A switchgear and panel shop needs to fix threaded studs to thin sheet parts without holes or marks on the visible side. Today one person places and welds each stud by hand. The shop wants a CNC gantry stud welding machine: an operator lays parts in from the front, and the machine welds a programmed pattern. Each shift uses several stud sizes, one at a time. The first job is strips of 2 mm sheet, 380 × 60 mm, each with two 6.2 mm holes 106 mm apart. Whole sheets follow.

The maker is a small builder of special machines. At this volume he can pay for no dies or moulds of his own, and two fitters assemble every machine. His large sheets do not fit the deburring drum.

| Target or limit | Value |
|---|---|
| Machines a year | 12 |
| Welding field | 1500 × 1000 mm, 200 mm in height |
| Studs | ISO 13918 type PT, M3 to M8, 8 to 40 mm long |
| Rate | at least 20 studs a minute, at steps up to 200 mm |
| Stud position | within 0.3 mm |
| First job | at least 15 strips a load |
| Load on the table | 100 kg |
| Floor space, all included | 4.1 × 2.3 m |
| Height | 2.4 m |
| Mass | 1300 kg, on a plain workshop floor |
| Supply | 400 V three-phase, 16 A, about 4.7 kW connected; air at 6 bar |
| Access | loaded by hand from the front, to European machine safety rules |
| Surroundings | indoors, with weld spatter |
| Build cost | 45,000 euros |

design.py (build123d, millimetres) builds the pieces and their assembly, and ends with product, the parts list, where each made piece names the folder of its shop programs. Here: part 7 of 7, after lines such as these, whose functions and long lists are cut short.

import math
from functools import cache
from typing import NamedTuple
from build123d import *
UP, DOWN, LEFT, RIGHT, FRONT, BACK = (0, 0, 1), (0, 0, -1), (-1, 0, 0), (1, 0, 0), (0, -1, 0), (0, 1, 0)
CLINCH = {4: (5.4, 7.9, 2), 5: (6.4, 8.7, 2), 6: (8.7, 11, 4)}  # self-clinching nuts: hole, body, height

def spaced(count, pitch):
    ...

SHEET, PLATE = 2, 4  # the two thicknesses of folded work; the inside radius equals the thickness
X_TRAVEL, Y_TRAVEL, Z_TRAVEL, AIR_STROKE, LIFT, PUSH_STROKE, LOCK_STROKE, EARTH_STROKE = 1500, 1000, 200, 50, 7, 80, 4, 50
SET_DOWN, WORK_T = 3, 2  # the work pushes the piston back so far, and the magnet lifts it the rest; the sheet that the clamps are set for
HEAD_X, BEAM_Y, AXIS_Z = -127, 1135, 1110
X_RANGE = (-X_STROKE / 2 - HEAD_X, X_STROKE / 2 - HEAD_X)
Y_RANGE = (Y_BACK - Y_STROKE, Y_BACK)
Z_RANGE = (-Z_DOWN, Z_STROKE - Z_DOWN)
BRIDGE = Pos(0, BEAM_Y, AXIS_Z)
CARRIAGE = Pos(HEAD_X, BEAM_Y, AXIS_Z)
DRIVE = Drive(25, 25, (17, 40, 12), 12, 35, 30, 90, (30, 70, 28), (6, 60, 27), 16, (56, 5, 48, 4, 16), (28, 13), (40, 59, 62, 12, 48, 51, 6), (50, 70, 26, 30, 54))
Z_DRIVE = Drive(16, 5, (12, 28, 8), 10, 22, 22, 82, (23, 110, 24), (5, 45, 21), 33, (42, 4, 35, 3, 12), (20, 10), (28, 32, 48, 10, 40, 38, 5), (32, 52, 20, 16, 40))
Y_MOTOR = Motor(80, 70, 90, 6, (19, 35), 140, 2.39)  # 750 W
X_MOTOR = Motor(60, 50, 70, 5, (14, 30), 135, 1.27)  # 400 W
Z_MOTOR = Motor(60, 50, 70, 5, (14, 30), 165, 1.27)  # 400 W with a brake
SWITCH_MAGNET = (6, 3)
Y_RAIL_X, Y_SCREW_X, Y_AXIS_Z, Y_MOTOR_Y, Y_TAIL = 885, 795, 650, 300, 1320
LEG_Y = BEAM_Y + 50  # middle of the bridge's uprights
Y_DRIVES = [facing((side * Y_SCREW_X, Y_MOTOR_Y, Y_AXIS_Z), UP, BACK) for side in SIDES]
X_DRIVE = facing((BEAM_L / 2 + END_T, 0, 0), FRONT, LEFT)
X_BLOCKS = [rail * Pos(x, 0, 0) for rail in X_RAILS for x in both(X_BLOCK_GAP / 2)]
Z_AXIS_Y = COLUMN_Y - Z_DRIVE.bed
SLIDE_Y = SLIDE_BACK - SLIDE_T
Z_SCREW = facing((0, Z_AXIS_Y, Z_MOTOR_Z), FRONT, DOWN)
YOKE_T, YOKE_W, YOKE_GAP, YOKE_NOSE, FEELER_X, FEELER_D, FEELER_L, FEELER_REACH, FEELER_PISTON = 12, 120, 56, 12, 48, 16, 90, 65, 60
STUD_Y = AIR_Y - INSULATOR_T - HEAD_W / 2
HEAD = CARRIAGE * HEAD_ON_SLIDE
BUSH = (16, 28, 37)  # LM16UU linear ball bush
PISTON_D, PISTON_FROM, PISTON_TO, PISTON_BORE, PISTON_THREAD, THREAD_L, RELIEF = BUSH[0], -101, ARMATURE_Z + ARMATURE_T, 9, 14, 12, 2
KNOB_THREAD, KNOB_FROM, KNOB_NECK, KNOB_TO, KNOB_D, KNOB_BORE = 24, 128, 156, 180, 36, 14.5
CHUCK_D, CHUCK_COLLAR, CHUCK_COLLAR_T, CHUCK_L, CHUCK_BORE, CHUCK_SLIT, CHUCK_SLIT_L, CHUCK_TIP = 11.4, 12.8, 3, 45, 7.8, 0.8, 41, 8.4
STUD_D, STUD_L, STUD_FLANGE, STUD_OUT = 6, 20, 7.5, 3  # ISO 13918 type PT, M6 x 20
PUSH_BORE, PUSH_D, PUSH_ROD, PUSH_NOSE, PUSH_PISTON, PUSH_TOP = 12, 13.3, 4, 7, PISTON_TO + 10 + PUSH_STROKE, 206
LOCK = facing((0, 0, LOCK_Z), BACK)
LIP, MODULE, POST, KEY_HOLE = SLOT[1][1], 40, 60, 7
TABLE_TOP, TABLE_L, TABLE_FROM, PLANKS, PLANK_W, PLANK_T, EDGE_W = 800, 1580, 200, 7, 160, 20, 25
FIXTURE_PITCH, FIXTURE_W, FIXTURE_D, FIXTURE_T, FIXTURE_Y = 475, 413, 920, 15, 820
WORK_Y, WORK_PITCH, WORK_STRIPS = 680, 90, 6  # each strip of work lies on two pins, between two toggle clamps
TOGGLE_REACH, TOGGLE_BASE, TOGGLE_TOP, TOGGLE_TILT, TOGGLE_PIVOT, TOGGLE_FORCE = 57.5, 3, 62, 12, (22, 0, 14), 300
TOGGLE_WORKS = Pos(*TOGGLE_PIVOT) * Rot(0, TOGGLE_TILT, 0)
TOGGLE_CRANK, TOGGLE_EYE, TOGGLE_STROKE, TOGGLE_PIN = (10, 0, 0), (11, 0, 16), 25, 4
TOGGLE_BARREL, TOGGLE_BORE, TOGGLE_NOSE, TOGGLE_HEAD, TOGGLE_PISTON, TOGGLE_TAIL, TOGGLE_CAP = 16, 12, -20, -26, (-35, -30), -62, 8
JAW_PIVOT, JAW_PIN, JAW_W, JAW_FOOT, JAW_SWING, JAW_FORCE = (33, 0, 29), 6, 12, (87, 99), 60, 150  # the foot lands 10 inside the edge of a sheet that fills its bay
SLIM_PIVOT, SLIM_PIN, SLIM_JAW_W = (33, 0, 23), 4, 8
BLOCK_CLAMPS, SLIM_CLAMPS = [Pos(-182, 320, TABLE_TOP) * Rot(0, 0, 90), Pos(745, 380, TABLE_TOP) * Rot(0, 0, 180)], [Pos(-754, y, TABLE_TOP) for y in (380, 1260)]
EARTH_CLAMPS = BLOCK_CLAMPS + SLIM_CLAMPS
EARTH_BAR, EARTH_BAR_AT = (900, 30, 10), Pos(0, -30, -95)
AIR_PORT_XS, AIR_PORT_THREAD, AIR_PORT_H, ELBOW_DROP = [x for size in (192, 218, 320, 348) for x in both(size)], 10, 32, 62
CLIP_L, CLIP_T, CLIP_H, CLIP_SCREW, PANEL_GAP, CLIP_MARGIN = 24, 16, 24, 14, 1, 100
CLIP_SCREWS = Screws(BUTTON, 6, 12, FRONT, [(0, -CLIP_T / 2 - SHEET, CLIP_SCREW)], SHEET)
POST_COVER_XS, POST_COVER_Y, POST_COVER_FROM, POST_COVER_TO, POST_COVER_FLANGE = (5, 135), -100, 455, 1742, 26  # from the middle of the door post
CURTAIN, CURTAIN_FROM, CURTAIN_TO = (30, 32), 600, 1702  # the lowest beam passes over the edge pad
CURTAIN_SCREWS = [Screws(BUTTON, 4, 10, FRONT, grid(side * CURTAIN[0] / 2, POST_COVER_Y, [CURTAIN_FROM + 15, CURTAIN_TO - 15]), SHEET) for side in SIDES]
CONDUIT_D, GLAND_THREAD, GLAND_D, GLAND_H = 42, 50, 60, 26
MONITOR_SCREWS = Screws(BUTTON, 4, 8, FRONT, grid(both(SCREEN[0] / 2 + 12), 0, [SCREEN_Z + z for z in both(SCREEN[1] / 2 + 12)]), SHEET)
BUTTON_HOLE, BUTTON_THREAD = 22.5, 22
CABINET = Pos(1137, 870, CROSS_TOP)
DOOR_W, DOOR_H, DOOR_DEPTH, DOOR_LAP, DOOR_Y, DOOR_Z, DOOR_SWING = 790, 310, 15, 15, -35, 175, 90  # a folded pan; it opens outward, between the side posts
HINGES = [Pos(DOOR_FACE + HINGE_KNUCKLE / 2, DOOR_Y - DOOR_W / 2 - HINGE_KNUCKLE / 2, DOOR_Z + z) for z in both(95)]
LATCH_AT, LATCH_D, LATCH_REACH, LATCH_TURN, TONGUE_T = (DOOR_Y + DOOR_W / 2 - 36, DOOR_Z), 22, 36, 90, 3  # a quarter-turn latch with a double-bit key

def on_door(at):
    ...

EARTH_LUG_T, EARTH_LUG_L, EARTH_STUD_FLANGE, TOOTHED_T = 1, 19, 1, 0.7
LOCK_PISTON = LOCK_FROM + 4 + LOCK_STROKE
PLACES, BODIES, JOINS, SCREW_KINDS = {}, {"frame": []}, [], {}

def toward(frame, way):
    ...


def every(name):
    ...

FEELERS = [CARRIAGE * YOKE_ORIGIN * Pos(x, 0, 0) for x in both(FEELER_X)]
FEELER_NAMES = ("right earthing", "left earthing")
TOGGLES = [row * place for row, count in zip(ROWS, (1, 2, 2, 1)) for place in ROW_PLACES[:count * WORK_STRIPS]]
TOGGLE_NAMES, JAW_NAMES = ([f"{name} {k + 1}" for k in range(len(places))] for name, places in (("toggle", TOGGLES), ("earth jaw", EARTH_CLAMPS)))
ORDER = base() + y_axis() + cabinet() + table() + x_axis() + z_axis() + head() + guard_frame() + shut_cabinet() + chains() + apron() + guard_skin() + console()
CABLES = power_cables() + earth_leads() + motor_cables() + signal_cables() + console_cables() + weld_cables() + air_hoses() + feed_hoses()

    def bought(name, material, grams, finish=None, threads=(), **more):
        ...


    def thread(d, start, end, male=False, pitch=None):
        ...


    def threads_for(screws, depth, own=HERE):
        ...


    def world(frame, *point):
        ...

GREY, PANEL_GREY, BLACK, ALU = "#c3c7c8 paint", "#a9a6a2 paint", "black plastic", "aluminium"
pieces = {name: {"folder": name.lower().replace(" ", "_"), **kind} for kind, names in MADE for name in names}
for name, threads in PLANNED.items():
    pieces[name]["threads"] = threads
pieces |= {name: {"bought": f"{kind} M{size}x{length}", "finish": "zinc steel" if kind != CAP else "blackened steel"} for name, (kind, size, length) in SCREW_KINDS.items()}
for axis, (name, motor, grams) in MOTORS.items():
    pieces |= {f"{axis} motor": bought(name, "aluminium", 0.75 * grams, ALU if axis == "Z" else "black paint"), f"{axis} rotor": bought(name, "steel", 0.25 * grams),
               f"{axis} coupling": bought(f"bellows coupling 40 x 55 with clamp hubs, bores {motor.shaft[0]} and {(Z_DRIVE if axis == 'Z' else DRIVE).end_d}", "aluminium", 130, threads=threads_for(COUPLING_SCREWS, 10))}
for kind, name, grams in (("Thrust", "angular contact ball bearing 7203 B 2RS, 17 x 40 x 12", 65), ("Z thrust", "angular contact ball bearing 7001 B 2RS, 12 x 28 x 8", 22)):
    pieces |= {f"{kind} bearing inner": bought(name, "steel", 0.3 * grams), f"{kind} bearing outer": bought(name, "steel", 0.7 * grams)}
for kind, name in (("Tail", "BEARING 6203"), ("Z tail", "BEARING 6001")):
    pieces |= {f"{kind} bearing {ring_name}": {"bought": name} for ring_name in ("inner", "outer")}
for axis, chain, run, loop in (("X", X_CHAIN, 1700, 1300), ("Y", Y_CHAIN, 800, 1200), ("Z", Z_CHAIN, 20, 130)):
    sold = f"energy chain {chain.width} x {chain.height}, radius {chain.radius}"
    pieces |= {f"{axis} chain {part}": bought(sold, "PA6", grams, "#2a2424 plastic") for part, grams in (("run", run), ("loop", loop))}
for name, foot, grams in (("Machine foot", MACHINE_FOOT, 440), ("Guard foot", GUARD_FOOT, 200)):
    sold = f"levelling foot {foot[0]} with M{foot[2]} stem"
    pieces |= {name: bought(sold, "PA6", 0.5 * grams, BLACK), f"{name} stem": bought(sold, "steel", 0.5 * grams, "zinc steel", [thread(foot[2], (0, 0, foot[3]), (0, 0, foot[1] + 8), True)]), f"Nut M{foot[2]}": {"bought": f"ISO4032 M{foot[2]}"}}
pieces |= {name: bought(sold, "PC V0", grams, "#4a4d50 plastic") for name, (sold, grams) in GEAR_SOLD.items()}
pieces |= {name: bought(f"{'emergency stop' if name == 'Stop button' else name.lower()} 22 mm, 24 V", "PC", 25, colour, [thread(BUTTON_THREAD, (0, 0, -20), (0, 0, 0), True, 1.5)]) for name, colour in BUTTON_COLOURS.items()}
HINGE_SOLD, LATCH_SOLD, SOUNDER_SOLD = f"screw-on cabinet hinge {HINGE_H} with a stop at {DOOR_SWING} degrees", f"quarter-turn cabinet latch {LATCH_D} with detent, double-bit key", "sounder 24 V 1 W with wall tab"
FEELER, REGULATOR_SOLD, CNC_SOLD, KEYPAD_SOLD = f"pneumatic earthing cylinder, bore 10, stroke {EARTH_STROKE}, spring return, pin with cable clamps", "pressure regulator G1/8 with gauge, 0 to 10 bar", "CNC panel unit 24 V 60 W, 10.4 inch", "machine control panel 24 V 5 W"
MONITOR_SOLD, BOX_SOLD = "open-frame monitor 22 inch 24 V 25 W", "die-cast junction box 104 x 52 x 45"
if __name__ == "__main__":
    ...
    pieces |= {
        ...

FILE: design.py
        "Latch nut": bought("lock nut M22 x 1.5", "steel", 10, "zinc steel", [thread(LATCH_D, (-SHEET, 0, 0), (-SHEET - 5, 0, 0), pitch=1.5)]),
        "Latch tongue": bought(f"tongue {LATCH_REACH} for a quarter-turn latch", "steel", 18, "zinc steel"),
        "Sounder": bought(SOUNDER_SOLD, "ABS", 90, "#e6e4de plastic"), "Sounder front": bought(SOUNDER_SOLD, "ABS", 50, "#e6e4de plastic"),

        "Air port": bought("bulkhead quick coupling 8, M10 x 1", "brass", 20, "chrome", [thread(AIR_PORT_THREAD, (0, 0, 0), (0, 0, EARTH_BAR[2]), True, 1)]),
        "Air stem": bought("push-in stem 8", "PA6", 2, "#3fa8dc plastic"), "Air elbow": bought("push-in tee 8", "PA6", 8, BLACK), "End elbow": bought("push-in elbow 8", "PA6", 7, BLACK),
        "Slot nut": bought("hammer nut slot 8, M6", "steel", 4, "zinc steel", [thread(6, (0, 0, 3), (0, 0, -4))]),
        "Panel clip": bought("quarter-turn panel clip slot 8 with M6 nut", "PA6", 12, BLACK, threads_for(CLIP_SCREWS, CLIP_T, Pos(0, 0, -LIP))),
        "Grommet": bought("open grommet 44 / 36", "rubber", 8, "black rubber"), "Cable entry": bought("membrane grommet 44 for eight cables, IP54", "rubber", 10, "black rubber"),
        "Conduit gland": bought("conduit gland M50 x 1.5", "PA6", 40, BLACK, [thread(GLAND_THREAD, (0, 0, -12), (0, 0, 0), True, 1.5)]),
        "Gland nut": bought("lock nut M50 x 1.5", "PA6", 12, BLACK, [thread(GLAND_THREAD, (0, 0, 0), (0, 0, -8), pitch=1.5)]),
        "Edge pad": bought("self-adhesive foam edge protector, 1000 long", "foam", 70, "#5aa9e6 plastic"), "Short edge pad": bought("self-adhesive foam edge protector, cut to 745", "foam", 50, "#5aa9e6 plastic"),
        "Tape band": bought("cloth tape 46 wide", "fabric", 2, "#dcdcd0 plastic"),
        "Light curtain": bought("safety light curtain 24 V 5 W, 14 mm, 1100 high, sender or receiver", "aluminium", 1300, "#2b1c20 plastic", threads_for(CURTAIN_SCREWS[0], 10, Pos(CURTAIN[0] / 2, POST_COVER_Y + SHEET, CURTAIN_FROM))),
        "CNC panel": bought(CNC_SOLD, "aluminium", 4200, "#26282a plastic"), "CNC screen": bought(CNC_SOLD, "glass", 170, "#2e2422 plastic"), "CNC keys": bought(CNC_SOLD, "PC", 130, "#70746f plastic"),
        "Machine panel": bought(KEYPAD_SOLD, "aluminium", 1100, "#26282a plastic"), "Machine keys": bought(KEYPAD_SOLD, "PC", 90, "#cfd0cc plastic"),
        "Monitor": bought(MONITOR_SOLD, "steel", 3500, BLACK, threads_for(MONITOR_SCREWS, 8)), "Monitor glass": bought(MONITOR_SOLD, "glass", 490, "#6a4a9c plastic"),
        "Contact block": bought("contact block 24 V with 22 mm fixing ring", "PA6", 30, BLACK, [thread(BUTTON_THREAD, (0, 0, -SHEET), (0, 0, -SHEET - 21), pitch=1.5)]),
        "Stop label": bought("self-adhesive emergency stop plate", "PC", 2, "#e0b020 plastic"),
        "Keyboard": bought("USB keyboard", "ABS", 600, BLACK),
        "Stud feeder": bought("vibrating bowl stud feeder 230 V 0.9 A with separator and four parking sockets", "steel", 24000, "#b9bcbd paint"),
        "Weld source": bought("capacitor discharge weld source 400 V 2 kVA, 81 mF at 200 V, remote set, with a two-channel release input that blocks firing and bleeds the bank", "steel", 28000, "#b02a22 paint"),
        "Valve terminal": bought("valve terminal, six 5/2 solenoid valves 24 V", "aluminium", 1200), "Air service unit": bought("air filter and regulator G1/2, 6 bar, with lockable shut-off and vent", "aluminium", 1100),
        "Dump valve": bought("safety exhaust valve G1/2, two monitored channels, 24 V 4 W, open to the silencer without current, three outlets", "aluminium", 1400),
        "Filter fan": bought("filter fan 24 V 5 W", "ABS", 450, "#c3c7c8 plastic"), "Outlet filter": bought("outlet filter 120", "ABS", 180, "#c3c7c8 plastic"),
        "Mains inlet": bought("mains inlet plug IEC 60309, 400 V 16 A, five poles", "PA6", 160, "#c8202a plastic"),
        **{f"Clinch nut M{size}": {"bought": f"CLINCH M{size}"} for size in CLINCH},
        "Nut M6": {"bought": "ISO4032 M6"}, "Nut M8": {"bought": "ISO4035 M8x1"}, "Switch magnet": {"bought": "MAGNET {}x{}".format(*SWITCH_MAGNET)},
        "Earth stud": bought("weld stud ISO 13918 PT M6 x 10", "steel", 2.5, "copper", [thread(6, (0, 0, 10), (0, 0, EARTH_STUD_FLANGE), True)]), "Earth lug": bought("ring terminal 4 mm2, M6", "copper", 2, "zinc steel"),
        "Slot stone": bought("slot nut 8, M8", "steel", 11, "zinc steel", [thread(8, (0, 0, 0), (0, 0, -6.5))]), "Washer": {"bought": "ISO7089 M6"},
        "Large washer": bought("washer ISO 7093 6.4 x 18", "steel", 2.8, "zinc steel"), "Toothed washer": bought("toothed lock washer DIN 6798 A 6.4", "steel", 0.4, "zinc steel"),
        "Snap bush": bought("snap bush 14 / 11.5", "PA6", 1, BLACK), "Lead sleeve": bought("insulating sleeve 5.5 with flange", "PA6", 0.2, BLACK),
        "Main isolator": bought("main isolator 400 V 25 A", "PC V0", 180, "#c8202a plastic"),
    }

    def slide(name, on, moves, at, axis, limits):
        return {"name": name, "type": "slide", "on": on, "moves": moves, "at": at, "axis": list(axis), "range": list(limits)}

    def hinge(name, on, place, pivot, axis=FRONT, **more):
        return {"name": name, "type": "hinge", "on": on, "moves": name, "at": world(place, *pivot), "axis": toward(place, axis), **more}

    def toggle_joints(name, place):
        works = place * TOGGLE_WORKS
        return [slide(name, "frame", name, world(works, TOGGLE_HEAD, 0, TOGGLE_EYE[2]), toward(works, LEFT), (0, TOGGLE_STROKE)),
                hinge(f"{name} link", name, works, TOGGLE_EYE), hinge(f"{name} arm", "frame", place, TOGGLE_PIVOT)]

    def jaw_drives(names, fixed, moving):
        torque = round(JAW_FORCE * (sum(JAW_FOOT) / 2 - JAW_PIVOT[0]) / 1000, 1)
        return [{"joint": name, "by": [f"{fixed}-{k}", f"{moving}-{k}"], "rated": torque, "peak": torque, "speed": 180} for k, name in enumerate(names, 1)]

    def spindle(name, on, frame):
        return {"name": name, "type": "hinge", "on": on, "moves": name, "at": world(frame, DRIVE.first, 0, 0), "axis": toward(frame, RIGHT)}

    def ball_screw(name, joint, drive, way, screw, nut):
        return {"follows": name, "drive": joint, "ratio": way * 360 / drive.lead, "between": [screw, nut], "unit": True}

    def thrust(motor, drive, count=1):
        return round(count * motor.torque * 2 * math.pi * 0.9 / drive.lead * 1000)

    def servo_drive(joint, axis, motor, drive, speed, count=1, **more):
        return {"joint": joint, "by": [f"{axis} motor-1", f"{axis} rotor-1"], "rated": thrust(motor, drive, count), "peak": 3 * thrust(motor, drive, count), "speed": speed, **more}

    def weld_stud(x, y):
        """Travels to a place, loads the chuck and locks the pin, sets the stud down, lifts and plunges it, and leaves."""
        work = TABLE_TOP + FIXTURE_T + WORK_T
        z = work - world(HEAD, 0, 0, PISTON_FROM - CHUCK_L - STUD_OUT)[2] + AIR_STROKE - SET_DOWN
        pins = world(FEELERS[0], 0, 0, -FEELER_REACH)[2] + z - AIR_STROKE - work
        return [{"move": {"x": x - HEAD_X, "y": y - BEAM_Y - STUD_Y, "push": PUSH_STROKE}, "seconds": 1}, {"move": {"lock": LOCK_STROKE, **dict.fromkeys(FEELER_NAMES, pins)}, "seconds": 0.15},
                {"move": {"z": z, "air stroke": AIR_STROKE, "lift": SET_DOWN}, "seconds": 0.5}, {"move": {"lift": LIFT}, "seconds": 0.15}, {"move": {"lift": SET_DOWN}, "seconds": 0.1},
                {"move": {"z": 110, "air stroke": 0, "lift": 0, "lock": 0, **dict.fromkeys(FEELER_NAMES, 0)}, "seconds": 0.5}, {"move": {"push": 0}, "seconds": 0.2}]

    def clamps(part):
        """Opens the earth clamps and the right bar of toggles by that part of their swing. Each bar has its own valve."""
        return {"move": {**dict.fromkeys(TOGGLE_NAMES[-WORK_STRIPS:], part * TOGGLE_STROKE), **dict.fromkeys(JAW_NAMES, part * JAW_SWING)}, "seconds": 0.5}

    STRIP_YS = [WORK_Y + y for y in spaced(WORK_STRIPS, WORK_PITCH)]
    product = {
        "name": "CNC gantry stud welding machine",
        "yearly": 12,
        "pieces": pieces,
        "bodies": {**BODIES, "frame": []},
        "joins": JOINS,  # the threads on the moving axes and in the head also get medium-strength locking compound
        "joints": [slide("y", "frame", "bridge", [Y_RAIL_X, LEG_Y, Y_AXIS_Z], BACK, Y_RANGE), slide("x", "bridge", "carriage", world(CARRIAGE, 0, 0, 0), RIGHT, X_RANGE),
                   slide("z", "carriage", "z slide", world(CARRIAGE, 0, Z_AXIS_Y, 0), UP, Z_RANGE), slide("air stroke", "z slide", "head", world(CARRIAGE, 0, SLIDE_Y - 10, 0), DOWN, (0, AIR_STROKE)),
                   slide("lift", "head", "piston", world(HEAD, 0, 0, BUSH[2]), UP, (0, LIFT)), slide("push", "piston", "push rod", world(HEAD, 0, 0, PUSH_PISTON), DOWN, (0, PUSH_STROKE)),
                   {**slide("lock", "piston", "lock", world(HEAD * LOCK, 0, 0, LOCK_PISTON), FRONT, (0, LOCK_STROKE)), "after": {"push": PUSH_STROKE}},
                   *[joint for name, place in zip(TOGGLE_NAMES, TOGGLES) for joint in toggle_joints(name, place)],
                   *[hinge(name, "frame", place, JAW_PIVOT if place in BLOCK_CLAMPS else SLIM_PIVOT, range=[0, JAW_SWING]) for name, place in zip(JAW_NAMES, EARTH_CLAMPS)],
                   hinge("door", "frame", CABINET * HINGES[0], (0, 0, 0), DOWN, range=[0, DOOR_SWING], after={"door latch": LATCH_TURN}, holds_by="hand"),
                   hinge("door latch", "door", CABINET * on_door(LATCH_AT), (0, 0, 0), RIGHT, holds_by=["Door latch-1", "Latch spindle-1"]),
                   *[slide(name, "head", name, world(place, 0, 0, 0), DOWN, (0, EARTH_STROKE)) for name, place in zip(FEELER_NAMES, FEELERS)],
                   spindle("right y screw", "frame", Y_DRIVES[0]), spindle("left y screw", "frame", Y_DRIVES[1]), spindle("x screw", "bridge", BRIDGE * X_DRIVE), spindle("z screw", "carriage", CARRIAGE * Z_SCREW)],
        "loops": [{"between": [f"{name} link", f"{name} arm"], "at": world(place * TOGGLE_WORKS, *TOGGLE_CRANK), "axis": toward(place, FRONT)} for name, place in zip(TOGGLE_NAMES, TOGGLES)],
        "couples": [ball_screw("right y screw", "y", DRIVE, -1, "Y ball screw-1", "Ball nut-1"), ball_screw("left y screw", "y", DRIVE, -1, "Y ball screw-2", "Ball nut-2"),
                    ball_screw("x screw", "x", DRIVE, 1, "X ball screw-1", "Ball nut-3"), ball_screw("z screw", "z", Z_DRIVE, 1, "Z ball screw-1", "Z ball nut-1")],
        "stops": [{"joint": joint, "at": at, "between": list(pair)} for joint, at, *pair in (
            ("y", Y_RANGE[0], "Bridge foot-1", "Buffer-1"), ("y", Y_RANGE[1], "Bridge foot-1", "Buffer-2"), ("x", X_RANGE[0], "Saddle-1", "Buffer-5"), ("x", X_RANGE[1], "Saddle-1", "Buffer-6"),
            ("z", Z_RANGE[1], "Z slide-1", "Z buffer-1"), ("z", Z_RANGE[0], "Z slide-1", "Z buffer-2"), ("air stroke", 0, "Air slide table-1", "Air slide body-1"), ("air stroke", AIR_STROKE, "Air slide table-1", "Air slide body-1"),
            ("lift", 0, "Armature-1", "Head body-1"), ("lift", LIFT, "Armature-1", "Lift magnet-1"), ("push", 0, "Push rod-1", "Push cylinder-1"), ("push", PUSH_STROKE, "Push rod-1", "Push cylinder-1"),
            *[("lock", at, "Lock bolt-1", "Lock cylinder-1") for at in (0, LOCK_STROKE)], ("door", 0, "Cabinet door-1", "Cabinet face-1"), ("door", DOOR_SWING, "Hinge leaf-1", "Door hinge-1"),
            *[(name, at, f"Toggle rod-{k}", f"Toggle cylinder-{k}") for k, name in enumerate(TOGGLE_NAMES, 1) for at in (0, TOGGLE_STROKE)],
            *[(name, at, f"Earthing pin-{k}", f"Earthing cylinder-{k}") for k, name in enumerate(FEELER_NAMES, 1) for at in (0, EARTH_STROKE)])],
        # y is driven by both Y motors in step, and rated for the two
        "drives": [servo_drive("y", "Y", Y_MOTOR, DRIVE, 500, 2), servo_drive("x", "X", X_MOTOR, DRIVE, 500), servo_drive("z", "Z", Z_MOTOR, Z_DRIVE, 250, brake=True),
                   {"joint": "air stroke", "by": ["Air slide body-1", "Air slide table-1"], "rated": 158, "peak": 188, "speed": 300},
                   {"joint": "lift", "by": ["Lift magnet-1", "Armature-1"], "rated": 68, "peak": 68, "speed": 700},  # over the working gap of 4; the spring drives the plunge
                   *[{"joint": name, "by": [f"Earthing cylinder-{k}", f"Earthing pin-{k}"], "rated": 41, "peak": 47, "speed": 300} for k, name in enumerate(FEELER_NAMES, 1)],
                   {"joint": "push", "by": ["Push cylinder-1", "Push rod-1"], "rated": 55, "peak": 68, "speed": 500},
                   {"joint": "lock", "by": ["Lock cylinder-1", "Lock bolt-1"], "rated": 13, "peak": 17, "speed": 100},
                   *[{"joint": name, "by": [f"Toggle cylinder-{k}", f"Toggle rod-{k}"], "rated": 60, "peak": 68, "speed": 100} for k, name in enumerate(TOGGLE_NAMES, 1)],
                   *jaw_drives(JAW_NAMES[:2], "Earth clamp", "Earth jaw"), *jaw_drives(JAW_NAMES[2:], "Slim earth clamp", "Slim earth jaw")],
        "tools": [{"on": "Chuck-1", "at": world(HEAD, 0, 0, PISTON_FROM - CHUCK_L), "payload_kg": 0.02}],
        "springs": [{"copy": "Weld spring-1", "from": ["piston", world(HEAD, 0, 0, PISTON_TO)], "to": ["head", world(HEAD, 0, 0, KNOB_FROM)]}],
        # 400 V 16 A mains: inlet, isolator, breaker 1, line filter and two contactors in series; behind them the amplifiers, and breaker 2 for the weld source (2 kVA).
        # 230 V: four amplifiers of 5 A, 15 A peak; 24 V supply; feeder, 0.9 A, by the terminal row. 24 V 10 A: safety relay, I/O, CNC and monitor, fan, Z brake.
        # Switched 24 V, 6 A, from the safety relay: head board (4 mm lead through the chains), valve terminal and both channels of the dump valve.
        # Amplifiers 1 to 4: right Y, left Y, X and Z motor, each by one orange hybrid cable (4 x 1.5 mm2, encoder pair, brake pair); X and Z by Y chain 1, Z on by the X chain.
        # I/O module: four Y and two X limit switches, valve terminal, feeder, sounder and weld source, each by its own lead; a 7 mm lead takes the signals to the head board.
        # Head board: lift coil (3 A for 0.1 s) and three valves by MOSFETs; two Z limit switches, stud sensor and the air slide's reed switch as inputs.
        # Safety relay, by red leads: the stop button or the light curtain gives a stop of category 1. At once it drops the switched 24 V, so that all air is vented and the lift coil is dead,
        #   takes away the weld source's release, which blocks firing and bleeds the bank, and calls the amplifiers' quick stop. After 0.1 s it drops their torque and both contactors, and the Z brake falls in.
        #   At peak thrust Y (195 kg with its screws) stands in 30 ms and X (62 kg) in 37 ms; with 45 ms for curtain and relay, ISO 13855 asks for 165 mm, and the head stays 200 behind the curtain.
        #   Vented, the toggles stay past centre, pins and push rod go back by their springs, and the air slide hangs in its end lock.
        # Protective earth: inlet, terminal row, and from there a stud each on cabinet, door and base, and a screw on the guard; motors, source and feeder by their cables.
        # Air, 6 bar: service unit, dump valve, and from there valve terminal (toggle clamps, earth clamps), feeder, and the head's regulator and valves:
        #   1 works the air slide; 2 both earthing pins and the lock, all from one outlet; 3 the push rod.
        # Weld circuit, 200 V, outside the cabinet: source, 35 mm2 by Y chain 2 and X chain, cable post, braid, current clamp, piston, chuck, stud, work;
        #   back by the head's earthing pins, each with its own lead of 16 mm2, and from a whole sheet also by the earth clamps and their bars, in 25 mm2.
        "cables": CABLES,
        "order": ORDER,
        "show": [{"move": {"z": 110}, "seconds": 0.5}, clamps(1), clamps(0), *weld_stud(115, STRIP_YS[1]), *weld_stud(590, STRIP_YS[-1]), {"move": {"x": 0, "y": 0}, "seconds": 1.5}, {"move": {"z": 0}, "seconds": 0.5}],
        "carries": [{"on": every("Fixture board"), "newtons": 1000}],
        "spec": {"grams": 1100000, "volts": 400, "watts": 4700},
    }
